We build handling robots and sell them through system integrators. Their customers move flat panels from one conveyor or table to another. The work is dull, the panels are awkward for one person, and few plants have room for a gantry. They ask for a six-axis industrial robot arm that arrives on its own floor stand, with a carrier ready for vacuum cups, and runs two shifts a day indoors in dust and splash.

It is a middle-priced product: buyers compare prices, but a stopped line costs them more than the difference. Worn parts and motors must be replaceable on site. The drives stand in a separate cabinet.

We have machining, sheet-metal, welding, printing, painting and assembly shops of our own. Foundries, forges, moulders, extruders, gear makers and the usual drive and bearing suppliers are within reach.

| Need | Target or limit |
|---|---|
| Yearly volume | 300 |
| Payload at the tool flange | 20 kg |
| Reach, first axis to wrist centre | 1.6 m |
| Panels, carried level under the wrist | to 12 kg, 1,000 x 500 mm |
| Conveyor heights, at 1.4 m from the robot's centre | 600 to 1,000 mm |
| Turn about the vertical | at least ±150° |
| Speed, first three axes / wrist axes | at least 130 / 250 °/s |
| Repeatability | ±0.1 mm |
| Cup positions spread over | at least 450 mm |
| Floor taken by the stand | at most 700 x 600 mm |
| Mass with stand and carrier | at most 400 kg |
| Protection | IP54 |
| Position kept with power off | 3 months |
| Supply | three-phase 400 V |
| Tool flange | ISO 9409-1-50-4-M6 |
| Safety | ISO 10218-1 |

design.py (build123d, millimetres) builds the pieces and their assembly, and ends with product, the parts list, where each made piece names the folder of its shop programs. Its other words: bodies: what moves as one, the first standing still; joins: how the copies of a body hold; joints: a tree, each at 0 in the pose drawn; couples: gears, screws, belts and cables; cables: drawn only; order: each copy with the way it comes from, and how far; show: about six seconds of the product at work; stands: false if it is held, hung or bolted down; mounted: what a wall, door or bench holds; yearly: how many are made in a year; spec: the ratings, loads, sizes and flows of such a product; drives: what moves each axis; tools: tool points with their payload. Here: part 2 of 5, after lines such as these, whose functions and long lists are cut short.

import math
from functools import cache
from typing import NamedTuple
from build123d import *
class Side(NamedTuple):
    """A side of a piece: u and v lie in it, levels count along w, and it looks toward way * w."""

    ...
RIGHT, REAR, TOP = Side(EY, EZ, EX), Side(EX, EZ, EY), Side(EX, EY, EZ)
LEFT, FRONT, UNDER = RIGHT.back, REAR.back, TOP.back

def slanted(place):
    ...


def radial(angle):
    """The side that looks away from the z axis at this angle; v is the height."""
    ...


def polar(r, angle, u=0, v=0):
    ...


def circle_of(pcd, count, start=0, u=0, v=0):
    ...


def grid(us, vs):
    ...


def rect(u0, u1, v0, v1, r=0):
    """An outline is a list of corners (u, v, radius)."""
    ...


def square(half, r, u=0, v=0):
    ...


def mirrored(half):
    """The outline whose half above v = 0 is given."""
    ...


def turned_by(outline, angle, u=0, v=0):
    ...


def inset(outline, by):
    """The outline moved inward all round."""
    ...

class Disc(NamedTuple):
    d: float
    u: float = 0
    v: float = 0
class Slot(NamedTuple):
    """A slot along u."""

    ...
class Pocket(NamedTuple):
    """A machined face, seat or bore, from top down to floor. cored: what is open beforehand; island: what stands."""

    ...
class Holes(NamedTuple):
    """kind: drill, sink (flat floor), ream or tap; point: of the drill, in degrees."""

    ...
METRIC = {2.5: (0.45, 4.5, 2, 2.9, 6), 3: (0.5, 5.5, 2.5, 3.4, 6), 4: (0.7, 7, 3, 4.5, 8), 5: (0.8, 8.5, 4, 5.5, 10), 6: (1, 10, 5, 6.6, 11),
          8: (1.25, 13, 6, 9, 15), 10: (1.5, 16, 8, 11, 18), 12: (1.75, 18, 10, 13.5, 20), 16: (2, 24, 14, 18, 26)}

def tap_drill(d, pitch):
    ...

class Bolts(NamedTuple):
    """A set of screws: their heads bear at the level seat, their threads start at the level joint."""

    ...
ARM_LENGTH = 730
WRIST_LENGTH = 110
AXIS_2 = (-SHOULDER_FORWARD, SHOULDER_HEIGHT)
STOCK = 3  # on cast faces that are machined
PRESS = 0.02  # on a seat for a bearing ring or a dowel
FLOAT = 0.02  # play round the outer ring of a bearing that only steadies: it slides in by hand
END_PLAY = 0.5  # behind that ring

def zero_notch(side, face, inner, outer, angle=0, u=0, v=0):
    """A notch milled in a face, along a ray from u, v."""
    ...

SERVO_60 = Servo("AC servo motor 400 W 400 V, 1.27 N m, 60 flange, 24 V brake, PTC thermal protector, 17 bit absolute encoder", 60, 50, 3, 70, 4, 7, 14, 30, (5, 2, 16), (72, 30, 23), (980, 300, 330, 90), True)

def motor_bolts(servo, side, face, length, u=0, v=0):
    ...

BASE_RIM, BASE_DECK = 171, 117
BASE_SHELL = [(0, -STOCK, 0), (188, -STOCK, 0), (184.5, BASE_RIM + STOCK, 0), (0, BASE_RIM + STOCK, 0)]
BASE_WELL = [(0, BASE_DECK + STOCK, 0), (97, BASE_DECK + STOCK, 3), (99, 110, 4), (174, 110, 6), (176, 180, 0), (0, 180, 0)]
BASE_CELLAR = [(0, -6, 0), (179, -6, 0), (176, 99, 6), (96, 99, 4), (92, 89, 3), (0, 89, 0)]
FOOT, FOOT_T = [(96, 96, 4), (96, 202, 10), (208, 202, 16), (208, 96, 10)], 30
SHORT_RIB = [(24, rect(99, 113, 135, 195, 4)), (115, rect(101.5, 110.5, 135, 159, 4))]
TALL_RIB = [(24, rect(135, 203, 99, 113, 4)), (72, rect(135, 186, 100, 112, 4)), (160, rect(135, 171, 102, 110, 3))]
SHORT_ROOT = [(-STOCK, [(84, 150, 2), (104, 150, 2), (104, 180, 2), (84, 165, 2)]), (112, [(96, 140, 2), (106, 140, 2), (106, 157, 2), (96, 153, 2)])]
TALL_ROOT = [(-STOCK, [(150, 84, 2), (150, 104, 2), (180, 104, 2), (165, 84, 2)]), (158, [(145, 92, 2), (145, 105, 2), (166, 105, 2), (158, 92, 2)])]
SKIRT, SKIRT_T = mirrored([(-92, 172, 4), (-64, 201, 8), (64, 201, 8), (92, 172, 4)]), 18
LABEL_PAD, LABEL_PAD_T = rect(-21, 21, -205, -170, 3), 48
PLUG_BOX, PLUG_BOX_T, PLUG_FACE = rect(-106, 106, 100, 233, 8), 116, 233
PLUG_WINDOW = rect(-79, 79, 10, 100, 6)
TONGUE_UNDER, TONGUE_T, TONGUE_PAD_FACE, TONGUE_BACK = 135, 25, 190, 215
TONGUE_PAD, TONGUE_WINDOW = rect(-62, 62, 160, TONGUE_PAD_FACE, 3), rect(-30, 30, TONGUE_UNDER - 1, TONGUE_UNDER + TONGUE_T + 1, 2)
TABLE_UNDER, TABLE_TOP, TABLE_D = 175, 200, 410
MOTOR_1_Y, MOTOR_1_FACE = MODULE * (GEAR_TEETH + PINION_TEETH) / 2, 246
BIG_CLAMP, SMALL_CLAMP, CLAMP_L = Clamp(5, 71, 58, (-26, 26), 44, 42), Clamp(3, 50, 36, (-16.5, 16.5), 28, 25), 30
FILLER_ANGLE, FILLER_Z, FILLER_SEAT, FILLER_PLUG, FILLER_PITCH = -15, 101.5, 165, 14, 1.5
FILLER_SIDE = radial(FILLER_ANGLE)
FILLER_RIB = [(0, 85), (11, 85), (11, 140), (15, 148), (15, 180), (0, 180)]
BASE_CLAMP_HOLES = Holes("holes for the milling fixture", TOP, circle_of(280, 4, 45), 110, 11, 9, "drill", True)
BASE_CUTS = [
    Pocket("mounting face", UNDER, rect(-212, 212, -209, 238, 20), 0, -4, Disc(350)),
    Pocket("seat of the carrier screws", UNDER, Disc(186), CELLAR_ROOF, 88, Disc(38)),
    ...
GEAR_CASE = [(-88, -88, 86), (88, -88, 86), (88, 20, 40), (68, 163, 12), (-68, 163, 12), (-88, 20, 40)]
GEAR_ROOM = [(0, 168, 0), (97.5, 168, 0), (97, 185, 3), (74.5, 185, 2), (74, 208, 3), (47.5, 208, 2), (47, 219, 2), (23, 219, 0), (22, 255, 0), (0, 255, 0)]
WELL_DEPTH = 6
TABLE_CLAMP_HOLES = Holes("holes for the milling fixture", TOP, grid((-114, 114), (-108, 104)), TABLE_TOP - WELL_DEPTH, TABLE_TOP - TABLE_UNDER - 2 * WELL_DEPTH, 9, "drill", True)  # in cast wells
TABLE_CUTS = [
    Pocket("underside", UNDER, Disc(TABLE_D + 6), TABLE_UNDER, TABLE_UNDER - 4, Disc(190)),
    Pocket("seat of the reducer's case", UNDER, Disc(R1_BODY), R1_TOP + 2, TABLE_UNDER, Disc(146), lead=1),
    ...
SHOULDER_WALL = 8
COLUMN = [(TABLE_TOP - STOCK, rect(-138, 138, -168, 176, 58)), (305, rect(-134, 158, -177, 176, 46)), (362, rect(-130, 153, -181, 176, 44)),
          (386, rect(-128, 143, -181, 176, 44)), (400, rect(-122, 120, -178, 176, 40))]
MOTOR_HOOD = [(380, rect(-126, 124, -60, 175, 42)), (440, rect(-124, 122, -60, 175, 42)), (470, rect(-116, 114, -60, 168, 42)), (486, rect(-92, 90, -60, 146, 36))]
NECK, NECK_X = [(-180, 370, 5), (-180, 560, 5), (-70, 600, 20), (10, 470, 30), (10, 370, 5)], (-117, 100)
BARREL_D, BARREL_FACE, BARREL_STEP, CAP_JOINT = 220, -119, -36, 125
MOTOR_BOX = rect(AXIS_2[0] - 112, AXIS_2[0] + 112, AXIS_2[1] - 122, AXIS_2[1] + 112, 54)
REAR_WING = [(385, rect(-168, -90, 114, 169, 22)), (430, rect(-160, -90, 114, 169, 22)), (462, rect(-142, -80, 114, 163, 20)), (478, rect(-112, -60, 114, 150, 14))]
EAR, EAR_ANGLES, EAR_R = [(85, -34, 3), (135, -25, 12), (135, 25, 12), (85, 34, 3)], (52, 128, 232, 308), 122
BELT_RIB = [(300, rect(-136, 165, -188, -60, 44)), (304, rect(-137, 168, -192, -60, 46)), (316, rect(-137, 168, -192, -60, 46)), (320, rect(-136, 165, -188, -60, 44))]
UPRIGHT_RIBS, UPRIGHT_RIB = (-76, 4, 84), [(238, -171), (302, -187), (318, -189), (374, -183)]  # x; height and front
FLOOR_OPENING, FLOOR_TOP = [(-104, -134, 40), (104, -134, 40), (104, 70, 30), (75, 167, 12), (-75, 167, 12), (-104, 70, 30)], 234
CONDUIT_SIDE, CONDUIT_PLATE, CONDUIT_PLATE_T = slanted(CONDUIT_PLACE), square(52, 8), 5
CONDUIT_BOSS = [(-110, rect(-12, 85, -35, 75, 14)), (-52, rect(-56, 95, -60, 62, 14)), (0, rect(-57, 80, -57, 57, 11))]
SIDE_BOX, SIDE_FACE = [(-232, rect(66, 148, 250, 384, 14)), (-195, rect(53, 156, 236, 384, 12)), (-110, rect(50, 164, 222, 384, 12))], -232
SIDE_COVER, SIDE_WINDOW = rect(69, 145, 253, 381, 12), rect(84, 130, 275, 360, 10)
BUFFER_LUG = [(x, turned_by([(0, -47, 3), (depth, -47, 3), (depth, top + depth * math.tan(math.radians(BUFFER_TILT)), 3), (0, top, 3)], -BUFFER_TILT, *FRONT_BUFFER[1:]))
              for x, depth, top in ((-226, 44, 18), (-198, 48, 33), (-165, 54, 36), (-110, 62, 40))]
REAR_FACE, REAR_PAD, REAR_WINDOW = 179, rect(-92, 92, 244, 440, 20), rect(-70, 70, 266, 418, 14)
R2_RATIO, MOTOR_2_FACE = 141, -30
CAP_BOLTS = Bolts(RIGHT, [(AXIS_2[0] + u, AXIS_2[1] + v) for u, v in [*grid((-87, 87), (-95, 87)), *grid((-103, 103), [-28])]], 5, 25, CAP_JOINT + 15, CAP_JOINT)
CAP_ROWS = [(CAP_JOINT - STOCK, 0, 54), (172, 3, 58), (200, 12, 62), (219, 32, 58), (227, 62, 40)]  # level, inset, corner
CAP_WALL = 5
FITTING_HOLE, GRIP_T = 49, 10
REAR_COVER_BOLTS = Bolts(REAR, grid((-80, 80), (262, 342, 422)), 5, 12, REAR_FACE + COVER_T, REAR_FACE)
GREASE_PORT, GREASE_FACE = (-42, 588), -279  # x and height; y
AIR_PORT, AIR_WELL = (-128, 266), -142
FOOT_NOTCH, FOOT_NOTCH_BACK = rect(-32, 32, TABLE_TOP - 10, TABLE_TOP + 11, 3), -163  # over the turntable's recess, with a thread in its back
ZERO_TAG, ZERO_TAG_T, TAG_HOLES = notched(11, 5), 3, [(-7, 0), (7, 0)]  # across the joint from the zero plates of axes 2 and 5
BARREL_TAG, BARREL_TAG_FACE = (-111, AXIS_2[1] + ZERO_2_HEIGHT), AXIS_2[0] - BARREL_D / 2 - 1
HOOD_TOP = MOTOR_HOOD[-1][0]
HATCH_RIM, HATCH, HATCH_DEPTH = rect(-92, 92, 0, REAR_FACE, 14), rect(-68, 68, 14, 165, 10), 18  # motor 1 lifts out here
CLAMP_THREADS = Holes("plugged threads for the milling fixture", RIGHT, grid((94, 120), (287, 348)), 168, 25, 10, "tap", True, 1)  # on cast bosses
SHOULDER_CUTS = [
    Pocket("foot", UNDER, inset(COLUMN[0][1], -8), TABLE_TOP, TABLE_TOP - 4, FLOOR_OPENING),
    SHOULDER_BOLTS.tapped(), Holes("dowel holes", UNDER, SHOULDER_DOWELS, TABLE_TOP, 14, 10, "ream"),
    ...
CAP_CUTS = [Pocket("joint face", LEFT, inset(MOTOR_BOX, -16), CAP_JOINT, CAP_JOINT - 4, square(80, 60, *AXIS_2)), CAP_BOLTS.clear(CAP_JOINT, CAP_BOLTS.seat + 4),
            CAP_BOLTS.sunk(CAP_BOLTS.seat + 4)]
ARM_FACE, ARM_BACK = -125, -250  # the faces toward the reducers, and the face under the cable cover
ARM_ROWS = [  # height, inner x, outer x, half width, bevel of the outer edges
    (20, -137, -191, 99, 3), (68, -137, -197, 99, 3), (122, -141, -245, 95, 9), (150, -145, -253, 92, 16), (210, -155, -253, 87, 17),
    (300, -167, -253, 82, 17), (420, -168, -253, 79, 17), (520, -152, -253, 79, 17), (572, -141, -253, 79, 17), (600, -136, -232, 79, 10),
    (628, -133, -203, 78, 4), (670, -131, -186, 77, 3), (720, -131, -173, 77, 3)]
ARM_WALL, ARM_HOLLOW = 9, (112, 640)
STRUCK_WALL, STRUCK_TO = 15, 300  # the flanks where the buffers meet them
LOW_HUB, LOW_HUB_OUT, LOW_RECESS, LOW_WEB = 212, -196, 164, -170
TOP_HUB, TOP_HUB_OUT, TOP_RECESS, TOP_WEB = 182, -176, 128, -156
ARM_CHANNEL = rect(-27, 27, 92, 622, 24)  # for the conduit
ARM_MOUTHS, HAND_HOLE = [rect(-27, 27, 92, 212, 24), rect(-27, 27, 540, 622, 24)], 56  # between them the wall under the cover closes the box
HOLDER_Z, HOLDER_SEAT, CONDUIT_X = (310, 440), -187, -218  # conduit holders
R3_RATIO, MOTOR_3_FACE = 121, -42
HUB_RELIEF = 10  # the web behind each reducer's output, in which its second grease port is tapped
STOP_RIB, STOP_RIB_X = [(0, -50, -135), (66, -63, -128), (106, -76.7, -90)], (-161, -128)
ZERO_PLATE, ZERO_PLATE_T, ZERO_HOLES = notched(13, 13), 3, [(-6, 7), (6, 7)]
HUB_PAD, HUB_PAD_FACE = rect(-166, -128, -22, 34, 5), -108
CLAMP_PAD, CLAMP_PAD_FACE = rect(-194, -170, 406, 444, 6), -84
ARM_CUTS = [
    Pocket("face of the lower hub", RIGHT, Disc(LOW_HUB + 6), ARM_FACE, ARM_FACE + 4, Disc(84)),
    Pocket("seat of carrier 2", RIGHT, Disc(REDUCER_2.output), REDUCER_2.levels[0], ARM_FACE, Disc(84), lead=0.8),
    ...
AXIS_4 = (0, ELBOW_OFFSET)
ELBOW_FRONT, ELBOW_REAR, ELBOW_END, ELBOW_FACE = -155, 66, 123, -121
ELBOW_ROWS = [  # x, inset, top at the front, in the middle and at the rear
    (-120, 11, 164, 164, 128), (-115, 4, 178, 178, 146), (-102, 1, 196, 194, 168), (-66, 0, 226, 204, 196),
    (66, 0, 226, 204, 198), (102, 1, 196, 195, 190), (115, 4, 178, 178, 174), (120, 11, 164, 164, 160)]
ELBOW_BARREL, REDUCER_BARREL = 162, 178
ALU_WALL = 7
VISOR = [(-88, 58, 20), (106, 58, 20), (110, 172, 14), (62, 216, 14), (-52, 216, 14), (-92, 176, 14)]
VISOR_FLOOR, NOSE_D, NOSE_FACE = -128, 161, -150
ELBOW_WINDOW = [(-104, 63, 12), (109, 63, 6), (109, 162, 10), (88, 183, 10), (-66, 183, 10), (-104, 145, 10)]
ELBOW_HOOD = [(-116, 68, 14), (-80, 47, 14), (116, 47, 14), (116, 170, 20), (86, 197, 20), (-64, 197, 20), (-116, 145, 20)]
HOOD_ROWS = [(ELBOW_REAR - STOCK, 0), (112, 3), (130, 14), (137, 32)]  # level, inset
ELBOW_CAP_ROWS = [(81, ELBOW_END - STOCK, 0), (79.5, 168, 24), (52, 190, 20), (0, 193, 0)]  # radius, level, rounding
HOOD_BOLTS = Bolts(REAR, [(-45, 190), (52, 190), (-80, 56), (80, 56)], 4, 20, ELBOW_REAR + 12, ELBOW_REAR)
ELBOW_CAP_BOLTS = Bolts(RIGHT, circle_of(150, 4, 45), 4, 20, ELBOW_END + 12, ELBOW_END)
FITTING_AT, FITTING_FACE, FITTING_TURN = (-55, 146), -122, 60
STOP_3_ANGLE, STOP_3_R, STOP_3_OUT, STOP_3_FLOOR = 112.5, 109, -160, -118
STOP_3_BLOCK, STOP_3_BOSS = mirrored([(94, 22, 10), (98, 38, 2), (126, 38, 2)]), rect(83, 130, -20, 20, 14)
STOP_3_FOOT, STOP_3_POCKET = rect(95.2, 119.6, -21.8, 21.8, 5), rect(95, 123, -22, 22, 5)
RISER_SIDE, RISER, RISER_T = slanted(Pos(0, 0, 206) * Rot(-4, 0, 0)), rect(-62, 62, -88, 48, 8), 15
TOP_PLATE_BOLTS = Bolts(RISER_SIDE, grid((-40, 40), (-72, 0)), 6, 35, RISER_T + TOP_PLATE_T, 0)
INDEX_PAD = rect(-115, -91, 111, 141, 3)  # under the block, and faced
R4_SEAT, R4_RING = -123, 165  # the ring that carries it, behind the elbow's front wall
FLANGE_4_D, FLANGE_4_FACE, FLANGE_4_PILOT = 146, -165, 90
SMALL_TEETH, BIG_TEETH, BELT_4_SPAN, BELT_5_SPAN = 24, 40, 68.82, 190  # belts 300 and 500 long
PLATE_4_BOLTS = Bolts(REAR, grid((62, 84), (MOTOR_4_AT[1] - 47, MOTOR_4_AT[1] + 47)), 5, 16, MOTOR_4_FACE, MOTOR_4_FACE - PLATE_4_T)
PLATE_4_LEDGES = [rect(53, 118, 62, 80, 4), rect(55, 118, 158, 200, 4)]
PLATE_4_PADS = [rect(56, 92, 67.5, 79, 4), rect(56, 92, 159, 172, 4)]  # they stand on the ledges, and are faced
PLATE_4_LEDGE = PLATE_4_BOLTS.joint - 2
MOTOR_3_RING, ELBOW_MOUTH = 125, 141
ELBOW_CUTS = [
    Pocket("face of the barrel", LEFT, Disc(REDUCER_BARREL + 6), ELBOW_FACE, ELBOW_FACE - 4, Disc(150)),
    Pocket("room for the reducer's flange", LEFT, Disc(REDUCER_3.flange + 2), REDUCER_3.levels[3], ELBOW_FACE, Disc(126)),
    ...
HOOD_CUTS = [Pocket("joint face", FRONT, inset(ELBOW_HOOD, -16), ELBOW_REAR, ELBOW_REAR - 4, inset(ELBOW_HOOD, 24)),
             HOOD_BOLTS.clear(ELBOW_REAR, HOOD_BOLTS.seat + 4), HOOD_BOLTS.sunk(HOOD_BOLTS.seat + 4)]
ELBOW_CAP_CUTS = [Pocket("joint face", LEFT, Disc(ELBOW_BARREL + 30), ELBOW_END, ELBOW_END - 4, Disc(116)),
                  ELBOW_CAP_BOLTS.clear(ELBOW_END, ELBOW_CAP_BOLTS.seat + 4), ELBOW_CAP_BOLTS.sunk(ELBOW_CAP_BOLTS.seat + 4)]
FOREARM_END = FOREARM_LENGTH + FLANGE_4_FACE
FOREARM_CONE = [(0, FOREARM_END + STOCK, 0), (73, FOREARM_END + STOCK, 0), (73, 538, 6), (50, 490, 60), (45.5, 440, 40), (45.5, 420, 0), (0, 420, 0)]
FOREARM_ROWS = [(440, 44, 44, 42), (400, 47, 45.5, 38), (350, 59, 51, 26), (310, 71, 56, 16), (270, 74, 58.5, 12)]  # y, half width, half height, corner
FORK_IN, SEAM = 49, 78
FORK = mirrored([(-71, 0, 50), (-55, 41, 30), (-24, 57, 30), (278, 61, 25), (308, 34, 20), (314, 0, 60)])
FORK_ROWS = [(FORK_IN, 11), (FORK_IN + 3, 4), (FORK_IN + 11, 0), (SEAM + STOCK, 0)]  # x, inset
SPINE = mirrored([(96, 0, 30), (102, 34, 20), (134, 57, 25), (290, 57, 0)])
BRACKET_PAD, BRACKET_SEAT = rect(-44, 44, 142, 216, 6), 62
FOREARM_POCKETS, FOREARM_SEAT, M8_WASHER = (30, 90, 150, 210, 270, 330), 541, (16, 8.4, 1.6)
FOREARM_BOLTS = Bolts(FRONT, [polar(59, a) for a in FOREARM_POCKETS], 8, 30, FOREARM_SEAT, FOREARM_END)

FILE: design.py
FOREARM_DOWEL = Holes("dowel hole", REAR, [(59, 0)], FOREARM_END, 9, 6, "ream")
WASHER_SEAT = FOREARM_SEAT + M8_WASHER[2]  # milled in each pocket
SCREW_POCKET, SCREW_POCKET_FLOOR = [(-19, FOREARM_SEAT - 1, 6.5), (-8, 484, 6.5), (8, 484, 6.5), (19, FOREARM_SEAT - 1, 6.5)], 50.5
INDEX_LUG = rect(-76, -55, -11, 11, 3)
COVER_OUT, COVER_WALL = 116, 4
COVER_FLAT = mirrored([(-24, 0, 6), (-22, 20, 6), (-2, 39, 6), (190, 39, 6), (262, 26, 6), (266, 0, 6)])
COVER_RIGHT_BOLTS = Bolts(RIGHT, [*grid([-41], (-42, 42)), *grid((85, 185), (-52, 52)), *grid([283], (-44, 44))], 4, 20, SEAM + 12, SEAM)
COVER_LEFT_BOLTS = COVER_RIGHT_BOLTS._replace(side=LEFT, seat=-COVER_RIGHT_BOLTS.seat, joint=-SEAM)
BRACKET_T, BRACKET_W, BRACKET_FOOT, BRACKET_BACK, BRACKET_TOP, BRACKET_GAP, BRACKET_R = 4, 72, 150, 210, 130, 38, 4
BRACKET_BOLTS = Bolts(TOP, grid((-26, 26), [172]), 5, 12, BRACKET_SEAT + BRACKET_T, BRACKET_SEAT)

# strain wave unit of the cup type, size 25, with input shaft: 107 across and 52 long
R5_FLANGE, R5_BODY, R5_SPLINE, R5_OUTPUT, R5_RATIO = 107, 86, 85, 64, 100
R5_FACE, R5_SEAT, R5_FLANGE_OUT, R5_COVER, R5_BACK, R5_END = 43, 66, 76, 88, 95, 109.5
CASE_5_BOLTS = Bolts(RIGHT, circle_of(96, 8, 22.5), 5, 20, R5_FLANGE_OUT, R5_SEAT)
OUTPUT_5_BOLTS = Bolts(LEFT, circle_of(40, 8, 22.5), 5, 16, 34.5, R5_FACE)
LOAD_RING_5, LOAD_RING_5_T = (49, 31), 2  # steel under their heads
DOWEL_5, DOWEL_5_L = Holes("dowel hole", RIGHT, [(20, 0)], R5_FACE, R5_FACE - OUTPUT_5_BOLTS.seat - LOAD_RING_5_T, 5, "ream", True), 12  # a diamond pin, pressed into the bare wrist housing
PLATE_5, PLATE_5_T = rect(BELT_5_SPAN - 52, BELT_5_SPAN + 52, -37, 37, 6), 5
MOTOR_5_BOLTS = motor_bolts(SERVO_60, LEFT, SEAM, 12, BELT_5_SPAN)
PLATE_5_BOLTS = Bolts(RIGHT, grid((BELT_5_SPAN - 44, BELT_5_SPAN + 44), (-26, 26)), 5, 14, SEAM + PLATE_5_T, SEAM)
PULLEY_5_X = R5_BACK + 0.5
WRIST_BEARING, WRIST_BEARING_X = (80, 100, 10), -64
WRIST_HALF, TRUNNION_BORE, TRUNNION_PILOT = 47, 40, 52
TRUNNION_PLAY = 0.3  # round its pilot: it finds its place by its bearing before its screws are tightened, and so does not strain reducer 5
TRUNNION_BOLTS = Bolts(LEFT, circle_of(65, 6), 5, 35, -72, -WRIST_HALF)
MOTOR_5_WINDOWS = [square(35, 8, BELT_5_SPAN), rect(BELT_5_SPAN - 52, BELT_5_SPAN, -13, 13, 5)]
CABLE_WINDOW = mirrored([(112, 28, 8), (126, 42, 12), (284, 42, 24)])
# the leads that twist with axis 4 end in a clamp on that axis, screwed to a pillar in the forearm
FORE_CLAMP_Y, FORE_CLAMP_X, PILLAR_T = 267, SMALL_CLAMP.height / 2, 14
FORE_CLAMP_BOLTS = Bolts(LEFT, grid([FORE_CLAMP_Y], SMALL_CLAMP.holes), 6, 40, FORE_CLAMP_X - SMALL_CLAMP.seat, FORE_CLAMP_X)
ZERO_5_OFFSET = -6  # from axis 5, toward the tool
FORK_TAG, FORK_TAG_FACE = (57, ZERO_5_OFFSET), 58
FORK_TAG_BOLTS = Bolts(TOP, [(FORK_TAG[0] + v, FORK_TAG[1] + u) for u, v in TAG_HOLES], 3, 8, FORK_TAG_FACE + ZERO_TAG_T, FORK_TAG_FACE)
LUG_TAG, LUG_TAG_FACE = (529, 0), INDEX_LUG[0][0]  # beside the index of axis 4
LUG_TAG_BOLTS = Bolts(LEFT, [(LUG_TAG[0] + v, LUG_TAG[1] + u) for u, v in TAG_HOLES], 3, 8, LUG_TAG_FACE - ZERO_TAG_T, LUG_TAG_FACE)
# Under the left cover the three leads of drive 6 lie side by side. From a grip in the trunnion they curl out onto a drum, and leave it in a loop
# that rolls to and fro in a guide, up to a second grip. What moves bends to 7.5 diameters
PIGTAIL, LOOP_R, LOOP_X, LOOP_WIDE, LOOP_TURN = 5, 37.5, -87.5, 16, 131  # the loop turns at y = 115 to 197
CURL_R, CURL_AT, CURL_SWEEP, LIFT_R = 20, 10, 138, 21
DRUM_FLANGE, GUIDE, GUIDE_OUT, GUIDE_WALL, GUIDE_EAR = 84, (46, 240), -97.5, 2, 2.5
LOOP_IN, LOOP_OUT = LOOP_X + LOOP_WIDE / 2, LOOP_X - LOOP_WIDE / 2
DRUM_BOLTS = Bolts(LEFT, circle_of(55, 2, 150), 3, 12, -SEAM - 6, -SEAM)
GUIDE_BOLTS = Bolts(LEFT, grid((135, 228), (-48.5, 48.5)), 3, 8, -SEAM - GUIDE_EAR, -SEAM)
GUIDE_OPENING, LOOP_GRIP = rect(60, 150, -30, 22, 5), rect(66, 76, -LOOP_R - 4, -LOOP_R + 4)
WRIST_PLUG, WRIST_PLUG_T = (64, 100), 22  # where they part from the harness
WRIST_PLUG_BOLTS = Bolts(LEFT, grid((WRIST_PLUG[0] + 6, WRIST_PLUG[1] - 6), [14]), 3, 8, -SEAM - 2, -SEAM)


def pocket_side(angle):
    return slanted(Rot(0, 90 - angle, 0))


WASHER_SEATS = [Pocket("seat of a washer", pocket_side(angle), rect(-15, 15, 526, WASHER_SEAT, 4.5), SCREW_POCKET_FLOOR - 0.5, FLANGE_4_D / 2) for angle in FOREARM_POCKETS]
FOREARM_CUTS = [
    Pocket("right face", RIGHT, inset(FORK, -8), SEAM, SEAM + 4),
    Pocket("room for the reducer's flange", RIGHT, Disc(R5_FLANGE + 1), R5_SEAT, SEAM, Disc(R5_BODY - 8)),
    Pocket("seat of reducer 5", RIGHT, Disc(R5_BODY), FORK_IN - 1, R5_SEAT, Disc(R5_BODY - 8), lead=0.8),
    CASE_5_BOLTS.tapped(), PLATE_5_BOLTS.tapped(), COVER_RIGHT_BOLTS.tapped(),
    Pocket("left face", LEFT, inset(FORK, -8), -SEAM, -SEAM - 4, inset(CABLE_WINDOW, 1)),
    Pocket("bearing seat", LEFT, Disc(WRIST_BEARING[1] + FLOAT), WRIST_BEARING_X + END_PLAY, -SEAM, Disc(76), lead=0.8),
    Pocket("relief for the inner ring", LEFT, Disc(93), WRIST_BEARING_X + 2, WRIST_BEARING_X + END_PLAY, Disc(76)),
    Pocket("way of the trunnion", LEFT, Disc(82), -FORK_IN + 1, WRIST_BEARING_X + 2, Disc(76)),
    COVER_LEFT_BOLTS.tapped(), WRIST_PLUG_BOLTS.tapped(), GUIDE_BOLTS.tapped(), zero_notch(LEFT, INDEX_LUG[0][0], 518, FOREARM_END + 6),
    Pocket("flange", REAR, Disc(FLANGE_4_D + 16), FOREARM_END, FOREARM_END + 4, Disc(62)),
    Pocket("seat of the transition flange", REAR, Disc(FLANGE_4_PILOT), FOREARM_END - 4, FOREARM_END, Disc(62), lead=0.5),
    FOREARM_BOLTS.clear(FOREARM_END, FOREARM_SEAT - 1), FOREARM_DOWEL, *WASHER_SEATS,
    BRACKET_BOLTS.tapped(), FORK_TAG_BOLTS.tapped(), LUG_TAG_BOLTS.tapped(), FORE_CLAMP_BOLTS.tapped(PILLAR_T),
]
COVER_CUTS = [Pocket("joint face", LEFT, inset(FORK, -16), SEAM, SEAM - 4, inset(FORK, 22)), COVER_RIGHT_BOLTS.sunk(COVER_OUT, 12),
              COVER_RIGHT_BOLTS.clear(SEAM, COVER_RIGHT_BOLTS.seat)]

# ---------------------------------------------------------------- wrist and axis 6 (origin at the wrist centre)

WRIST_UNDER, WRIST_DEEP = -74, 52
WRIST_CROWN = [(-WRIST_DEEP, WRIST_UNDER - STOCK, 0), (WRIST_DEEP, WRIST_UNDER - STOCK, 0), (WRIST_DEEP, 40, 46), (-WRIST_DEEP, 40, 46)]
WRIST_CROWN_HALF, WRIST_HUB = 30, 78
WRIST_BLOCK = [(WRIST_UNDER - STOCK, rect(-46.5, 46.5, -51, 51, 12)), (-46, rect(-46.5, 46.5, -51, 51, 12)), (-22, rect(-42, 42, -36, 36, 10))]
WRIST_PAD, WRIST_PAD_FACE = rect(12, 44, -20, 8, 3), -57
WRIST_ZEROS = [(0, -65, -WRIST_DEEP, 0), (34, ZERO_5_OFFSET, WRIST_PAD_FACE, 90)]  # x, z, face, turn
WRIST_ZERO_BOLTS = [Bolts(FRONT, [p[:2] for p in turned_by([(*h, 0) for h in ZERO_HOLES], turn, x, z)], 4, 8, face - ZERO_PLATE_T, face) for x, z, face, turn in WRIST_ZEROS]
WRIST_GREASE = (4, -28)

# strain wave unit of the cup type, size 20, 70 across its spline and 45 long, and the frameless motor behind it
R6_FLANGE, R6_BODY, R6_OUTPUT, R6_RATIO = 90, 70, 56, 80
R6_FACE, R6_FLANGE_UNDER, R6_SEAT, R6_TOP, WAVE_SEAT, WAVE_HUB = -100, -97, -88, -60, -55, 21
CASE_6_BOLTS = Bolts(UNDER, circle_of(82, 12, 15), 3, 30, R6_FLANGE_UNDER + 3.5, WRIST_UNDER)
CAN_FLANGE, CAN_PILOT, CAN_STEP, CAN_D, CAN_TOP = 102, 76, -48, 58, -10
STATOR, STATOR_GAP, STATOR_Z, WINDING = 50, 35, (-42, -28), 4  # frameless motor 50 x 14
ROTOR, ROTOR_BORE = 33.8, 26
SHAFT_BEARING, LOW_BEARING_Z, TOP_BEARING_Z, PLATE_6_TOP = (10, 19, 5), -49.5, -22, -52  # 6800
SHAFT_SEAL = (10, 18, 4)  # keeps the grease from winding, brake and encoder
BRAKE_6, BRAKE_6_L, ENCODER_6, ENCODER_6_L = 46, 25, 30, 13
BRAKE_BOLTS = Bolts(TOP, circle_of(40, 3, 90), 3, 30, CAN_TOP + BRAKE_6_L, CAN_TOP)
ENCODER_BOLTS = Bolts(TOP, circle_of(23, 2), 2.5, 16, BRAKE_BOLTS.seat + ENCODER_6_L, BRAKE_BOLTS.seat)
WAVE_END, WAVE_FLAT, BRAKE_END, BRAKE_FLAT = 8, 3.3, 6, 2.4  # the rotor shaft's ends, and their flats from the axis
WAVE_UNDER, WAVE_RECESS, WAVE_WASHER = -72, (13, 2), (12, 3.4, 1.5)  # an end screw draws the wave generator up against the shaft's shoulder
WAVE_BOLT = Bolts(UNDER, [(0, 0)], 3, 10, WAVE_UNDER + WAVE_RECESS[1] - WAVE_WASHER[2], WAVE_UNDER + WAVE_RECESS[1] + 0.5)
CAN_ZERO_SIDE, CAN_ZERO_FACE, CAN_ZERO_Z = radial(-60), 49.5, -88  # a second zero plate, whose notch stands beside the tool flange
CAN_ZERO_BOLTS = Bolts(CAN_ZERO_SIDE, [(u, CAN_ZERO_Z + v) for u, v in ZERO_HOLES], 4, 8, CAN_ZERO_FACE + ZERO_PLATE_T, CAN_ZERO_FACE)
CAN_ZERO_FLAT = Pocket("flat for the zero plate", CAN_ZERO_SIDE, rect(-22, 22, R6_SEAT - 8, WRIST_UNDER + 8, 6.5), CAN_ZERO_FACE, CAN_FLANGE / 2)
LEAD_NOTCH = Pocket("way of the motor lead", LEFT, rect(-7, 7, STATOR_Z[1] + 1, CAN_TOP + 8, 3.5), -19, -CAN_D / 2)  # open at the top: the lead lies in it while the cartridge goes in

WRIST_CUTS = [
    Pocket("underside", UNDER, square(60, 12), WRIST_UNDER, WRIST_UNDER - 4, Disc(58)),
    Pocket("seat of the motor housing", UNDER, Disc(CAN_PILOT), CAN_STEP + 2, WRIST_UNDER, Disc(58), lead=0.8),
    CASE_6_BOLTS.tapped(),
    Pocket("left hub", LEFT, Disc(WRIST_HUB + 4), -WRIST_HALF, -WRIST_HALF - 4, Disc(44)),
    Pocket("seat of the trunnion", LEFT, Disc(TRUNNION_PILOT), -14, -WRIST_HALF, Disc(44), lead=0.5),
    Pocket("seat of the drive screws", LEFT, Disc(LOAD_RING_5[0] + 1), OUTPUT_5_BOLTS.seat + LOAD_RING_5_T, 18),
    TRUNNION_BOLTS.tapped(),
    Pocket("right hub", RIGHT, Disc(WRIST_HUB + 4), WRIST_HALF, WRIST_HALF + 4),
    Pocket("seat of reducer 5", RIGHT, Disc(R5_OUTPUT), R5_FACE, WRIST_HALF, lead=0.5),
    OUTPUT_5_BOLTS.clear(R5_FACE, OUTPUT_5_BOLTS.seat + LOAD_RING_5_T), DOWEL_5._replace(d=DOWEL_5.d - PRESS),
    *[b.tapped() for b in WRIST_ZERO_BOLTS],
    Holes("thread for a hose clamp", FRONT, [WRIST_GREASE], -WRIST_DEEP - 3, 9, 6, "tap", False, 1),
]

# ---------------------------------------------------------------- tool flange, ISO 9409-1-50-4-M6, and the tool

FLANGE_D, FLANGE_RECESS, FLANGE_PCD, FLANGE_PILOT = 63, 31.5, 50, 24
FLANGE_PIN = [polar(FLANGE_PCD / 2, 90)]
OUTPUT_6_BOLTS = Bolts(UNDER, circle_of(42, 8, 22.5), 4, 12, -WRIST_LENGTH + 4.5, R6_FACE)
ADAPTER_D, ADAPTER_UNDER, TOOL_SHAFT_D, TOOL_SHAFT_END = 64, -125, 34, -222
TOOL_BOLTS = Bolts(UNDER, circle_of(FLANGE_PCD, 4, 45), 6, 22, ADAPTER_UNDER, -WRIST_LENGTH)
TOOL_HUB_D, TOOL_HUB_TOP, BEAM_TOP, BEAM_PILOT = 92, -199, -256, 38
TOOL_SHAFT_PCD, HUB_PLAY = 21, 0.08  # the play leaves it to the pins to place the hub
TOOL_SHAFT_BOLTS = Bolts(UNDER, circle_of(TOOL_SHAFT_PCD, 3, 90), 6, 30, TOOL_SHAFT_END - 16, TOOL_SHAFT_END)
HUB_DOWELS = circle_of(TOOL_SHAFT_PCD, 3, 30)[:2]  # a round pin and a diamond pin carry the torque of axis 6
BEAM_L, BEAM_W, BEAM_H, BEAM_WEB, BEAM_CHEEK, BEAM_NOTCH = 680, 114, 98, 15, 11, 264  # a channel, open below
BEAM_HOLE, BEAM_PITCH, BEAM_NOTCH_R = 60, 73.5, 11
BEAM_MID, BEAM_UNDER, WEB_UNDER, CHEEK_IN = BEAM_TOP - BEAM_H / 2, BEAM_TOP - BEAM_H, BEAM_TOP - BEAM_WEB, BEAM_W / 2 - BEAM_CHEEK
BEAM_ROW = BEAM_MID - 5
BEAM_BOLTS = Bolts(UNDER, circle_of(50, 4, 45), 6, 25, WEB_UNDER, BEAM_TOP)
CUP_THREADS = grid([(k - 3.5) * BEAM_PITCH for k in range(8)], (BEAM_ROW - 25, BEAM_ROW + 25))
END_THREADS = grid((-CHEEK_IN - BEAM_CHEEK / 2, CHEEK_IN + BEAM_CHEEK / 2), (BEAM_TOP - 6, BEAM_UNDER + 6))
BEAM_CUTS = [
    *[Pocket("end notch", TOP, rect(s * BEAM_NOTCH, s * (BEAM_L / 2 + 15), -CHEEK_IN, CHEEK_IN, BEAM_NOTCH_R), WEB_UNDER - 1, BEAM_TOP) for s in (-1, 1)],
    *[Pocket("lightening hole", TOP, Disc(BEAM_HOLE, k * BEAM_PITCH), WEB_UNDER - 1, BEAM_TOP) for k in (-3, -2, -1, 1, 2, 3)],
    Pocket("seat of the hub", TOP, Disc(BEAM_PILOT), WEB_UNDER - 1, BEAM_TOP, lead=0.5), BEAM_BOLTS.clear(BEAM_TOP, WEB_UNDER),
    *[Pocket("lightening hole", side, Disc(BEAM_HOLE, k * BEAM_PITCH, BEAM_ROW), side.way * (CHEEK_IN - 1), side.way * BEAM_W / 2) for side in (FRONT, REAR) for k in range(-4, 5)],
    *[Holes("threads for cup holders", side, CUP_THREADS, side.way * BEAM_W / 2, BEAM_CHEEK, 6, "tap", True, 1) for side in (FRONT, REAR)],
    Pocket("channel", UNDER, rect(-BEAM_L / 2 - 15, BEAM_L / 2 + 15, -CHEEK_IN, CHEEK_IN, 11), WEB_UNDER, BEAM_UNDER),
    *[Holes("threads for end plates", side, END_THREADS, side.way * BEAM_L / 2, 10, 4, "tap", False, 0.7) for side in (LEFT, RIGHT)],
]

# ---------------------------------------------------------------- sketches and features


def rim(side, level, shape):
    """The wire of a disc, a slot or an outline."""
    if isinstance(shape, Disc):
        return Wire.make_circle(shape.d / 2, side.plane(level, shape.u, shape.v))
    if isinstance(shape, Slot):
        r, a = shape.d / 2, shape.travel / 2
        p = [side.point(shape.u + u, shape.v + v, level) for u, v in ((-a, -r), (a, -r), (a + r, 0), (a, r), (-a, r), (-a - r, 0))]
        return Wire([Edge.make_line(*p[:2]), Edge.make_three_point_arc(*p[1:4]), Edge.make_line(*p[3:5]), Edge.make_three_point_arc(p[4], p[5], p[0])])
    corners, bends = [side.point(u, v, level) for u, v, _ in shape], []
    for k, (corner, (_, _, r)) in enumerate(zip(corners, shape)):
        a, b = ((other - corner).normalized() for other in (corners[k - 1], corners[(k + 1) % len(corners)]))
        half = math.radians(a.get_angle(b)) / 2
        leg = r / math.tan(half)
        bends.append((corner + a * leg, corner + (a + b).normalized() * (r / math.sin(half) - r) if r else None, corner + b * leg))
    edges = []
    for (start, middle, end), following in zip(bends, bends[1:] + bends[:1]):
        edges += [Edge.make_three_point_arc(start, middle, end)] if middle is not None else []
        edges.append(Edge.make_line(end, following[0]))
    return Wire(edges)


def sketch(side, level, shape, *holes):
    return Face(rim(side, level, shape), [rim(side, level, hole) for hole in holes])


def boss(side, start, end, shape, *holes, mode=Mode.ADD):
    """Extrudes a sketch from one level to another."""
    return extrude(sketch(side, start, shape, *holes), amount=abs(end - start), dir=side.w * math.copysign(1, end - start), mode=mode)


def blend(side, rows, ruled=True, mode=Mode.ADD):
    """Lofts through sketches, given as (level, shape)."""
    return loft([sketch(side, level, shape) for level, shape in rows], ruled=ruled, mode=mode)


def drafted(side, start, end, shape, angle=1.5, edge=0, mode=Mode.ADD):
    """A cast boss that narrows from start to end, where its edge is broken."""
    lean, way = abs(end - start) * math.tan(math.radians(angle)), math.copysign(1, end - start)
    rows = [(end - way * edge, inset(shape, lean)), (end - way * edge * 0.3, inset(shape, lean + edge * 0.3)), (end, inset(shape, lean + edge))] if edge else [(end, inset(shape, lean))]
    return blend(side, [(start, shape), *rows], mode=mode)


def spun(side, profile, u=0, v=0, mode=Mode.ADD):
    """Revolves a profile of (radius, level, rounding) about the side's axis through u, v."""
    cut = Side(side.u, side.w, side.v, 1, side.point(u, v, 0))
    return revolve(sketch(cut, 0, [(*p, 0)[:3] for p in profile]), Axis(cut.origin, side.w), mode=mode)


def sleeve(side, start, end, outer, inner=0, u=0, v=0, edge=0, mode=Mode.ADD):
    """A ring or a rod, with its outer edges chamfered."""
    step = math.copysign(edge, end - start)
    outside = [(outer / 2 - edge, start), (outer / 2, start + step), (outer / 2, end - step), (outer / 2 - edge, end)] if edge else [(outer / 2, start), (outer / 2, end)]
    return spun(side, [(inner / 2, start), *outside, (inner / 2, end)], u, v, mode)


def hole_solid(holes, u, v):
    """One hole as the drill, reamer or tap leaves it."""
    r, depth, tip = holes.d / 2, holes.depth, math.tan(math.radians(90 - holes.point / 2))
    profile = [(0, -1), (r, -1), (r, depth)]
    if holes.through:
        profile = [(0, -1), (r, -1), (r, depth + 1), (0, depth + 1)]
    elif holes.kind == "sink":
        profile += [(0, depth)]
    else:
        core, more = {"tap": (tap_drill(holes.d, holes.pitch) / 2, 2 * holes.pitch), "ream": (r - 0.1, 1), "drill": (r, 0)}[holes.kind]
        profile += [(core, depth), (core, depth + more)] * bool(more) + [(0, depth + more + core * tip)]
    plane = holes.side.plane(holes.top, u, v)
    return Solid.revolve(Face(Wire.make_polygon([plane.origin + plane.x_dir * a - plane.z_dir * b for a, b in profile])), 360, Axis(plane.origin, plane.z_dir))


def machine(*cuts):
    """Takes faces, seats and holes off the piece in hand."""
    for cut in cuts:
        if isinstance(cut, Holes):
            add([hole_solid(cut, u, v) for u, v in cut.points], mode=Mode.SUBTRACT)
            continue
        side, top = cut.side, cut.top + cut.side.way * 0.5
        boss(side, cut.floor, top, cut.shape, *[cut.island] * bool(cut.island), mode=Mode.SUBTRACT)
        if cut.lead:
            r = cut.shape.d / 2
            spun(side, [(r - 1, top), (r + cut.lead + 0.5, top), (r - 1, cut.top - side.way * (cut.lead + 1))], cut.shape.u, cut.shape.v, Mode.SUBTRACT)


def eased(rows, step):
    """Rows at even steps of their first number, on curves that pass through the given ones and never overshoot."""
    rates = [[(q - p) / (b[0] - a[0]) for p, q in zip(a, b)] for a, b in zip(rows, rows[1:])]
    slopes = [rates[0], *([2 * p * q / (p + q) if p * q > 0 else 0 for p, q in zip(a, b)] for a, b in zip(rates, rates[1:])), rates[-1]]
    count, even = round(abs(rows[-1][0] - rows[0][0]) / step), []
    for i in range(count + 1):
        at = rows[0][0] + (rows[-1][0] - rows[0][0]) * i / count
        k = max(k for k in range(len(rows) - 1) if (at - rows[k][0]) * (rows[-1][0] - rows[0][0]) >= 0)
        h = rows[k + 1][0] - rows[k][0]
        t = (at - rows[k][0]) / h
        even.append([(1 + 2 * t) * (1 - t) ** 2 * a + t * (1 - t) ** 2 * h * p + t * t * (3 - 2 * t) * b + t * t * (t - 1) * h * q
                     for a, b, p, q in zip(rows[k], rows[k + 1], slopes[k], slopes[k + 1])])
    return even


class Turned(NamedTuple):
    """A turned piece: its outside and its bore as (diameter, level), both from the lower level to the higher."""

    side: Side
    outside: list
    bore: list = []
    at: tuple = (0, 0)


def stepped(*steps, edge=0.5, bore=False):
    """A profile from steps (diameter, from, to), with its outer corners chamfered."""
    points, sense = [], -1 if bore else 1
    for k, (d, start, end) in enumerate(steps):
        before, after = (steps[j][0] if 0 <= j < len(steps) else None for j in (k - 1, k + 1))
        free = [d > 0 and (other is None or (d - other) * sense > 2 * edge) and not (bore and other == 0) for other in (before, after)]
        points += [(d - 2 * edge * sense, start), (d, start + edge)] if free[0] else [(d, start)]
        points += [(d, end - edge), (d - 2 * edge * sense, end)] if free[1] else [(d, end)]
    return points


def turn(piece):
    """Revolves a turned piece, and takes its bore out."""
    for profile, mode in ((piece.outside, Mode.ADD), (piece.bore, Mode.SUBTRACT)):
        runs = [[]]
        for d, level in profile:
            runs[-1].append((d / 2, level)) if d else runs.append([])
        for run in filter(None, runs):
            spun(piece.side, [(0, run[0][1]), *run, (0, run[-1][1])], *piece.at, mode)


class Sheet(NamedTuple):
    """A flat piece: the laser cuts its outline and windows, and threads are drilled and tapped after."""

    side: Side
    start: float
    thickness: float
    outline: object
    windows: list = []
    holes: list = []


def passes(bolts, travel=0):
    """Clearance holes, or slots, for a set of screws."""
    return [Slot(METRIC[bolts.m][3], travel, *p) if travel else Disc(METRIC[bolts.m][3], *p) for p in bolts.points]


def cut_out(sheet):
    boss(sheet.side, sheet.start, sheet.start + sheet.thickness, sheet.outline, *sheet.windows)
    machine(*sheet.holes)


# ---------------------------------------------------------------- castings: the outer body, the room inside, then the machining


def in_corners(outline):
    return [[(u * a, v * b, r) for u, v, r in outline] for a in (-1, 1) for b in (-1, 1)]


@cache
def base_body():
    with BuildPart() as body:
        spun(TOP, BASE_SHELL)
        for foot in in_corners(FOOT):
            drafted(TOP, -STOCK, FOOT_T + 2, foot, edge=3)
        for rib in (SHORT_RIB, TALL_RIB, SHORT_ROOT, TALL_ROOT):
            for k in range(4):
                blend(TOP, [(z, in_corners(outline)[k]) for z, outline in rib])
        drafted(TOP, -STOCK, SKIRT_T, SKIRT, edge=3)
        drafted(TOP, -STOCK, LABEL_PAD_T, LABEL_PAD, 1)
        blend(TOP, [(-STOCK, PLUG_BOX), (PLUG_BOX_T, [(u - math.copysign(3, u), v, r) for u, v, r in PLUG_BOX])])
        boss(TOP, PLUG_BOX_T - 5, TONGUE_UNDER + TONGUE_T + 5, TONGUE_PAD)
        spun(TOP, BASE_WELL, mode=Mode.SUBTRACT)
        boss(REAR, 165, TONGUE_BACK, TONGUE_WINDOW, mode=Mode.SUBTRACT)
        spun(FILLER_SIDE, FILLER_RIB, 0, FILLER_Z)
    return body.part


@cache
def base_room():
    with BuildPart() as room:
        spun(TOP, BASE_CELLAR)
        boss(REAR, 120, PLUG_FACE + 10, PLUG_WINDOW)
        boss(REAR, 120, PLUG_FACE - 16, rect(-94, 94, 9, 101, 10))
        boss(TOP, 80, BASE_DECK + 8, Disc(38))
        spun(FILLER_SIDE, FILLER_RIB, 0, FILLER_Z, Mode.SUBTRACT)
    return room.part

def make_base():
    with BuildPart() as base:
        add(base_body())
        add(base_room(), mode=Mode.SUBTRACT)
        machine(BASE_CLAMP_HOLES, *BASE_CUTS)
    return base.part


@cache
def turntable_body():
    with BuildPart() as body:
        spun(TOP, [(0, TABLE_UNDER - STOCK), (TABLE_D / 2 + 0.6, TABLE_UNDER - STOCK), (TABLE_D / 2, TABLE_TOP + STOCK, 6), (0, TABLE_TOP + STOCK)])
        drafted(TOP, TABLE_TOP, MOTOR_1_FACE + STOCK, GEAR_CASE)
        for point in TABLE_CLAMP_HOLES.points:
            for face, way in ((TABLE_TOP, 1), (TABLE_UNDER, -1)):
                spun(TOP, [(0, face - way * WELL_DEPTH), (11, face - way * WELL_DEPTH, 3), (13, face + way * 5), (0, face + way * 5)], *point, Mode.SUBTRACT)
    return body.part


@cache
def turntable_room():
    with BuildPart() as room:
        spun(TOP, GEAR_ROOM)
    return room.part


def make_turntable():
    with BuildPart() as table:
        add(turntable_body())
        add(turntable_room(), mode=Mode.SUBTRACT)
        machine(TABLE_CLAMP_HOLES, *TABLE_CUTS)
    return table.part


@cache
def shoulder_body():
    with BuildPart() as body:
        blend(TOP, COLUMN)
        blend(TOP, MOTOR_HOOD)
        boss(TOP, 425, HOOD_TOP, HATCH_RIM)
        blend(TOP, [(300, rect(-135, -90, 114, 169, 22)), *REAR_WING])
        blend(RIGHT, [(NECK_X[0], NECK), (NECK_X[1] - 10, NECK), (NECK_X[1], inset(NECK, 8))])
        boss(RIGHT, BARREL_FACE - STOCK, BARREL_STEP + 10, Disc(BARREL_D, *AXIS_2))
        blend(RIGHT, [(BARREL_STEP - 4, inset(MOTOR_BOX, 5)), (BARREL_STEP + 2, MOTOR_BOX), (CAP_JOINT + STOCK, MOTOR_BOX)])
        for angle in EAR_ANGLES:
            boss(RIGHT, BARREL_FACE - STOCK, BARREL_STEP + 1, turned_by(EAR, angle, *AXIS_2))
        blend(TOP, BELT_RIB)
        for x in UPRIGHT_RIBS:
            blend(TOP, [(z, rect(x - 5, x + 5, front, -150, 3.5)) for z, front in UPRIGHT_RIB])
        blend(CONDUIT_SIDE, CONDUIT_BOSS)
        blend(RIGHT, SIDE_BOX)
        blend(RIGHT, BUFFER_LUG)
        boss(REAR, 150, REAR_FACE, REAR_PAD)
        for point in CLAMP_THREADS.points:
            spun(RIGHT, [(0, CLAMP_THREADS.top - 18), (11, CLAMP_THREADS.top - 18), (9.5, CLAMP_THREADS.top, 1.5), (0, CLAMP_THREADS.top)], *point)
        spun(FRONT, [(0, GREASE_FACE), (13, GREASE_FACE, 2), (17, GREASE_FACE + 22), (0, GREASE_FACE + 22)], *GREASE_PORT)
        boss(FRONT, FOOT_NOTCH_BACK, FOOT_NOTCH_BACK - 20, FOOT_NOTCH, mode=Mode.SUBTRACT)
        drafted(FRONT, BARREL_TAG_FACE + 6, BARREL_TAG_FACE, turned_by(rect(-6.5, 6.5, -13, 13, 3), 0, *BARREL_TAG), 4)
    return body.part


@cache
def shoulder_room():
    with BuildPart() as room:
        blend(TOP, [(FLOOR_TOP, inset(COLUMN[0][1], SHOULDER_WALL + 3)), *[(z, inset(outline, SHOULDER_WALL)) for z, outline in COLUMN[1:3]], (390, inset(COLUMN[4][1], SHOULDER_WALL + 1))])
        blend(TOP, [(MOTOR_HOOD[0][0] - 10, inset(MOTOR_HOOD[0][1], SHOULDER_WALL + 1)), *[(z - 3 * k, inset(outline, SHOULDER_WALL)) for k, (z, outline) in enumerate(MOTOR_HOOD[1:])]])
        blend(TOP, [(z - 2 * k, inset(outline, SHOULDER_WALL + 1)) for k, (z, outline) in enumerate(REAR_WING[:3])])
        blend(RIGHT, [(x, inset(NECK, SHOULDER_WALL + more)) for x, more in ((NECK_X[0] + SHOULDER_WALL, 1), (NECK_X[1] - 2 * SHOULDER_WALL, 1), (NECK_X[1] - SHOULDER_WALL - 1, 6))])
        boss(TOP, HOOD_TOP - HATCH_DEPTH, HOOD_TOP, HATCH_RIM, mode=Mode.SUBTRACT)
        boss(TOP, 425, HOOD_TOP + 5, HATCH)
        for point in REAR_COVER_BOLTS.points:
            sleeve(REAR, REAR_FACE - 18, REAR_FACE, 14, 0, *point, edge=2, mode=Mode.SUBTRACT)
        # the wall round the reducer stays
        boss(RIGHT, BARREL_FACE - 10, MOTOR_2_FACE + STOCK, Disc(BARREL_D - 8, *AXIS_2), mode=Mode.SUBTRACT)
        blend(RIGHT, [(MOTOR_2_FACE + STOCK, inset(MOTOR_BOX, SHOULDER_WALL + 4)), (MOTOR_2_FACE + 8, inset(MOTOR_BOX, SHOULDER_WALL)), (CAP_JOINT - 32, inset(MOTOR_BOX, SHOULDER_WALL)),
                      (CAP_JOINT - 18, square(96, 62, *AXIS_2)), (CAP_JOINT + 8, square(96, 62, *AXIS_2))])
        spun(RIGHT, [(0, BARREL_FACE - 8), (93, BARREL_FACE - 8), (93, -93, 3), (77, -93), (77, -56, 3), (52, -56), (52, -20), (0, -20)], *AXIS_2)
        boss(TOP, TABLE_TOP - 8, FLOOR_TOP + 5, FLOOR_OPENING)
        boss(REAR, 140, REAR_FACE + 5, REAR_WINDOW)
        boss(LEFT, AIR_WELL, -110, Disc(22, *AIR_PORT))
        blend(RIGHT, [(SIDE_FACE - 5, SIDE_WINDOW), (SIDE_FACE + 16, SIDE_WINDOW), (-195, rect(67, 147, 246, 364, 10)), (-100, rect(60, 148, 240, 364, 10))])
        blend(CONDUIT_SIDE, [(-78, rect(-10, 100, -34, 34, 14)), (-42, rect(-40, 100, -40, 40, 14)), (-16, square(34, 14)), (5, square(34, 14))])
    return room.part


def make_shoulder():
    with BuildPart() as shoulder:
        add(shoulder_body())
        add(shoulder_room(), mode=Mode.SUBTRACT)
        machine(*SHOULDER_CUTS)
    return shoulder.part


def screw_wells(bolts, d, top, more=0, step=45):
    """Cast notches in a cap for its screw heads, open toward its rim, or, with more, the bosses round them."""
    floor, half = bolts.joint - 8 if more else bolts.seat + 2, d / 2 + more
    middle = [sum(across) / len(bolts.points) for across in zip(*bolts.points)]
    for u, v in bolts.points:
        outward = 90 + step * round((math.degrees(math.atan2(v - middle[1], u - middle[0])) - 90) / step)
        notch = [(-half, -half, half - 0.5), (40, -half - 3, 2), (40, half + 3, 2), (-half, half, half - 0.5)]
        drafted(bolts.side, floor, top, turned_by(notch, outward, u, v), -2, mode=Mode.SUBTRACT)


def cap_section(by, corner):
    return [(u, v, corner) for u, v, _ in inset(MOTOR_BOX, by)]


@cache
def shoulder_cap_body():
    with BuildPart() as body:
        blend(RIGHT, [(x, cap_section(by, r)) for x, by, r in CAP_ROWS])
        screw_wells(CAP_BOLTS, 20, CAP_ROWS[-1][0] + 5)
    return body.part


@cache
def shoulder_cap_room():
    with BuildPart() as room:
        blend(RIGHT, [(x - 1 - k, cap_section(by + CAP_WALL - k * 0.4, r - CAP_WALL)) for k, (x, by, r) in enumerate(CAP_ROWS)])
        screw_wells(CAP_BOLTS, 20, CAP_ROWS[-1][0] + 5, CAP_WALL)
    return room.part


def make_shoulder_cap():
    with BuildPart() as cap:
        add(shoulder_cap_body())
        add(shoulder_cap_room(), mode=Mode.SUBTRACT)
        machine(*CAP_CUTS)
    return cap.part


def arm_section(inner, outer, half, bevel):
    """Both flanks lean away from the parting at y = 0."""
    return mirrored([(inner, 0, 0), (inner - half * 0.03, half, 9), (outer + 2 + bevel, half, 4), (outer + 1.5, half - 2.2 * bevel - 4, 4), (outer, 0, 0)])


@cache
def lower_arm_body():
    with BuildPart() as body:
        blend(TOP, [(z, arm_section(*row)) for z, *row in eased(ARM_ROWS, 20)], ruled=False)
        for d, out, z in ((LOW_HUB, LOW_HUB_OUT, 0), (TOP_HUB, TOP_HUB_OUT, ARM_LENGTH)):
            spun(RIGHT, [(0, ARM_FACE + STOCK), (d / 2, ARM_FACE + STOCK), (d / 2, out, 10), (0, out)], 0, z)
        drafted(FRONT, -90, HUB_PAD_FACE, HUB_PAD, 4)
        drafted(FRONT, -70, CLAMP_PAD_FACE, CLAMP_PAD, 4)
        rib = [(y, rect(STOP_RIB_X[0] + y / 55, STOP_RIB_X[1] - y / 55, ARM_LENGTH + under, ARM_LENGTH + top, 2)) for y, top, under in STOP_RIB]
        blend(REAR, [(-y, shape) for y, shape in rib[:0:-1]] + rib)
    return body.part


@cache
def lower_arm_room():
    with BuildPart() as room:
        walled = [(*row, STRUCK_WALL if row[0] <= STRUCK_TO else ARM_WALL) for row in ARM_ROWS]
        rows = [row for row in eased(walled, 35) if ARM_HOLLOW[0] <= row[0] <= ARM_HOLLOW[1]]
        blend(TOP, [(z, mirrored([(inner - ARM_WALL - 1, half - flank, 6), (outer + ARM_WALL + bevel + 5, half - flank, 3), (outer + 19, half - 2.2 * bevel - 16, 3)]))
                    for z, inner, outer, half, bevel, flank in rows], ruled=False)
        boss(LEFT, -200, ARM_BACK + ARM_WALL, ARM_CHANNEL)
        for opening in (*ARM_MOUTHS, *[Disc(HAND_HOLE, 0, z) for z in HOLDER_Z]):
            boss(LEFT, -200, ARM_BACK - 10, opening)
        for z in HOLDER_Z:
            spun(LEFT, [(0, -140), (17, -140), (13, HOLDER_SEAT - STOCK, 2), (0, HOLDER_SEAT - STOCK)], 0, z, Mode.SUBTRACT)
        for d, out, web, relief, z in ((LOW_RECESS, LOW_HUB_OUT, LOW_WEB, 86, 0), (TOP_RECESS, TOP_HUB_OUT, TOP_WEB, 66, ARM_LENGTH)):
            spun(RIGHT, [(0, web - STOCK), (d / 2 - 2, web - STOCK, 3), (d / 2 + 2, out - 14), (0, out - 14)], 0, z)
            spun(RIGHT, [(0, web + HUB_RELIEF), (relief / 2 - 2, web + HUB_RELIEF, 6), (relief / 2, ARM_FACE + 8), (0, ARM_FACE + 8)], 0, z)
    return room.part


def make_lower_arm():
    with BuildPart() as arm:
        add(lower_arm_body())
        add(lower_arm_room(), mode=Mode.SUBTRACT)
        machine(*ARM_CUTS)
    return arm.part


def elbow_section(by, front_top, middle_top, rear_top):
    front, rear = ELBOW_FRONT + by, ELBOW_REAR + STOCK - by * 0.2
    return [(-42, -64 + by, 8), (rear, -10, 8), (rear, rear_top, 3), (-92, middle_top, 20), (-122, front_top + 1, 20), (front, front_top, 5), (front, 52 + by, 26)]


def elbow_rows(wall):
    return [(x - math.copysign(wall, x), inset(elbow_section(*row), wall)) for x, *row in ELBOW_ROWS]


@cache
def elbow_body():
    with BuildPart() as body:
        blend(RIGHT, elbow_rows(0))
        spun(RIGHT, [(0, ELBOW_FACE - STOCK), (REDUCER_BARREL / 2, ELBOW_FACE - STOCK), (REDUCER_BARREL / 2, -50, 15), (ELBOW_BARREL / 2, -28, 15), (ELBOW_BARREL / 2, ELBOW_END + STOCK), (0, ELBOW_END + STOCK)])
        spun(LEFT, [(0, FITTING_FACE - STOCK), (37, FITTING_FACE - STOCK), (40, -90), (0, -90)], *FITTING_AT)
        boss(LEFT, FITTING_FACE, -112, turned_by(inset(STOP_3_POCKET, -4), STOP_3_ANGLE))
        drafted(RISER_SIDE, -14, 0, RISER, 3)
        boss(RISER_SIDE, 0, 30, inset(RISER, -2), mode=Mode.SUBTRACT)
        drafted(FRONT, ELBOW_FRONT - 1, VISOR_FLOOR, VISOR, 4, mode=Mode.SUBTRACT)
        boss(FRONT, NOSE_FACE, ELBOW_FRONT - STOCK, INDEX_PAD)
        boss(FRONT, VISOR_FLOOR + 5, NOSE_FACE - STOCK, Disc(NOSE_D, *AXIS_4))
    return body.part


@cache
def elbow_room():
    with BuildPart() as room:
        blend(RIGHT, elbow_rows(ALU_WALL))
        # the front wall, the rim for the hood, and the walls round both reducers stay
        boss(FRONT, ELBOW_FRONT - 5, VISOR_FLOOR + ALU_WALL + 1, rect(-130, 130, 40, 240), mode=Mode.SUBTRACT)
        boss(REAR, ELBOW_REAR - 16, ELBOW_REAR + 10, rect(-130, 130, 40, 240), mode=Mode.SUBTRACT)
        boss(FRONT, ELBOW_FRONT - 5, -104, Disc(R4_RING, *AXIS_4), mode=Mode.SUBTRACT)
        boss(RIGHT, ELBOW_END - 15, ELBOW_END, Disc(ELBOW_BARREL - 2), mode=Mode.SUBTRACT)
        boss(REAR, 30, ELBOW_REAR + 8, ELBOW_WINDOW)
        boss(RIGHT, ELBOW_FACE - 5, MOTOR_3_FACE - 1.5, Disc(REDUCER_BARREL - 4), mode=Mode.SUBTRACT)
        boss(LEFT, FITTING_FACE, -106, Disc(76, *FITTING_AT), mode=Mode.SUBTRACT)
        for point in TOP_PLATE_BOLTS.points:
            sleeve(RISER_SIDE, -21, 0, 22, 0, *point, edge=2, mode=Mode.SUBTRACT)
        boss(LEFT, FITTING_FACE, -54, turned_by(STOP_3_BOSS, STOP_3_ANGLE), mode=Mode.SUBTRACT)
        for ledge, pad in zip(PLATE_4_LEDGES, PLATE_4_PADS):
            boss(REAR, VISOR_FLOOR, PLATE_4_LEDGE, ledge, mode=Mode.SUBTRACT)
            boss(REAR, PLATE_4_LEDGE, PLATE_4_BOLTS.joint + STOCK, pad, mode=Mode.SUBTRACT)
        inner = ELBOW_BARREL / 2 - ALU_WALL
        spun(RIGHT, [(0, ELBOW_FACE - 8), (78, ELBOW_FACE - 8), (78, -97, 3), (64, -97), (64, -66, 3), (44.5, -66), (44.5, MOTOR_3_FACE - 1.5), (inner, MOTOR_3_FACE - 1.5, 4),
                     (inner, ELBOW_END - 30, 5), (ELBOW_MOUTH / 2, ELBOW_END - 19, 5), (ELBOW_MOUTH / 2, ELBOW_END + 8), (0, ELBOW_END + 8)])
        sleeve(RIGHT, MOTOR_3_FACE - 5, MOTOR_3_FACE + STOCK, MOTOR_3_RING, 89, mode=Mode.SUBTRACT)
        spun(REAR, [(0, NOSE_FACE - 8), (71.5, NOSE_FACE - 8), (71.5, R4_SEAT - STOCK, 3), (54.5, R4_SEAT - STOCK), (54.5, -95), (0, -95)], *AXIS_4)
        boss(LEFT, FITTING_FACE - 8, -90, Disc(FITTING_HOLE, *FITTING_AT))
    return room.part


def make_elbow():
    with BuildPart() as elbow:
        add(elbow_body())
        add(elbow_room(), mode=Mode.SUBTRACT)
        machine(*ELBOW_CUTS)
    return elbow.part


@cache
def elbow_hood_body():
    with BuildPart() as body:
        blend(REAR, [(y, inset(ELBOW_HOOD, by)) for y, by in HOOD_ROWS])
        screw_wells(HOOD_BOLTS, 16, HOOD_ROWS[-1][0] + 5, 0, 180)
    return body.part


@cache
def elbow_hood_room():
    with BuildPart() as room:
        blend(REAR, [(y - 1 - 1.2 * k, inset(ELBOW_HOOD, by + COVER_WALL + 0.5)) for k, (y, by) in enumerate(HOOD_ROWS)])
        screw_wells(HOOD_BOLTS, 16, HOOD_ROWS[-1][0] + 5, COVER_WALL, 180)
    return room.part


def make_elbow_hood():
    with BuildPart() as hood:
        add(elbow_hood_body())
        add(elbow_hood_room(), mode=Mode.SUBTRACT)
        machine(*HOOD_CUTS)
    return hood.part


@cache
def elbow_cap_body():
    with BuildPart() as body:
        spun(RIGHT, [(0, ELBOW_END - STOCK, 0), *ELBOW_CAP_ROWS])
        screw_wells(ELBOW_CAP_BOLTS, 16, ELBOW_CAP_ROWS[-1][1] + 5)
    return body.part


@cache
def elbow_cap_room():
    with BuildPart() as room:
        spun(RIGHT, [(0, ELBOW_END - STOCK - 1, 0), *[(max(r - 4.5, 0), x - 1 - 1.2 * k, max(round_ - 4, 0)) for k, (r, x, round_) in enumerate(ELBOW_CAP_ROWS)]])
        screw_wells(ELBOW_CAP_BOLTS, 16, ELBOW_CAP_ROWS[-1][1] + 5, COVER_WALL)
    return room.part


def make_elbow_cap():
    with BuildPart() as cap:
        add(elbow_cap_body())
        add(elbow_cap_room(), mode=Mode.SUBTRACT)
        machine(*ELBOW_CAP_CUTS)
    return cap.part


def forearm_section(half, high, corner):
    """Both flanks lean away from the parting at z = 0."""
    return mirrored([(half, 0, 0), (half - high * 0.03, high, corner), (high * 0.03 - half, high, corner), (-half, 0, 0)])


@cache
def forearm_body():
    with BuildPart() as body:
        spun(REAR, FOREARM_CONE)
        blend(REAR, [(y, forearm_section(*row)) for y, *row in eased(FOREARM_ROWS, 21)], ruled=False)
        boss(RIGHT, -FORK_IN - 14, FORK_IN + 14, SPINE)
        for hand in (-1, 1):
            blend(RIGHT, [(hand * x, inset(FORK, by)) for x, by in FORK_ROWS])
        drafted(TOP, 50, BRACKET_SEAT, BRACKET_PAD, 6)
        drafted(TOP, 45, FORK_TAG_FACE, turned_by(rect(-6.5, 7, -14, 14, 3), 0, *FORK_TAG), 4)
        boss(REAR, 522, FOREARM_END - 2, INDEX_LUG)
        for angle in FOREARM_POCKETS:
            boss(pocket_side(angle), SCREW_POCKET_FLOOR, FLANGE_4_D / 2 + 2, SCREW_POCKET, mode=Mode.SUBTRACT)
    return body.part
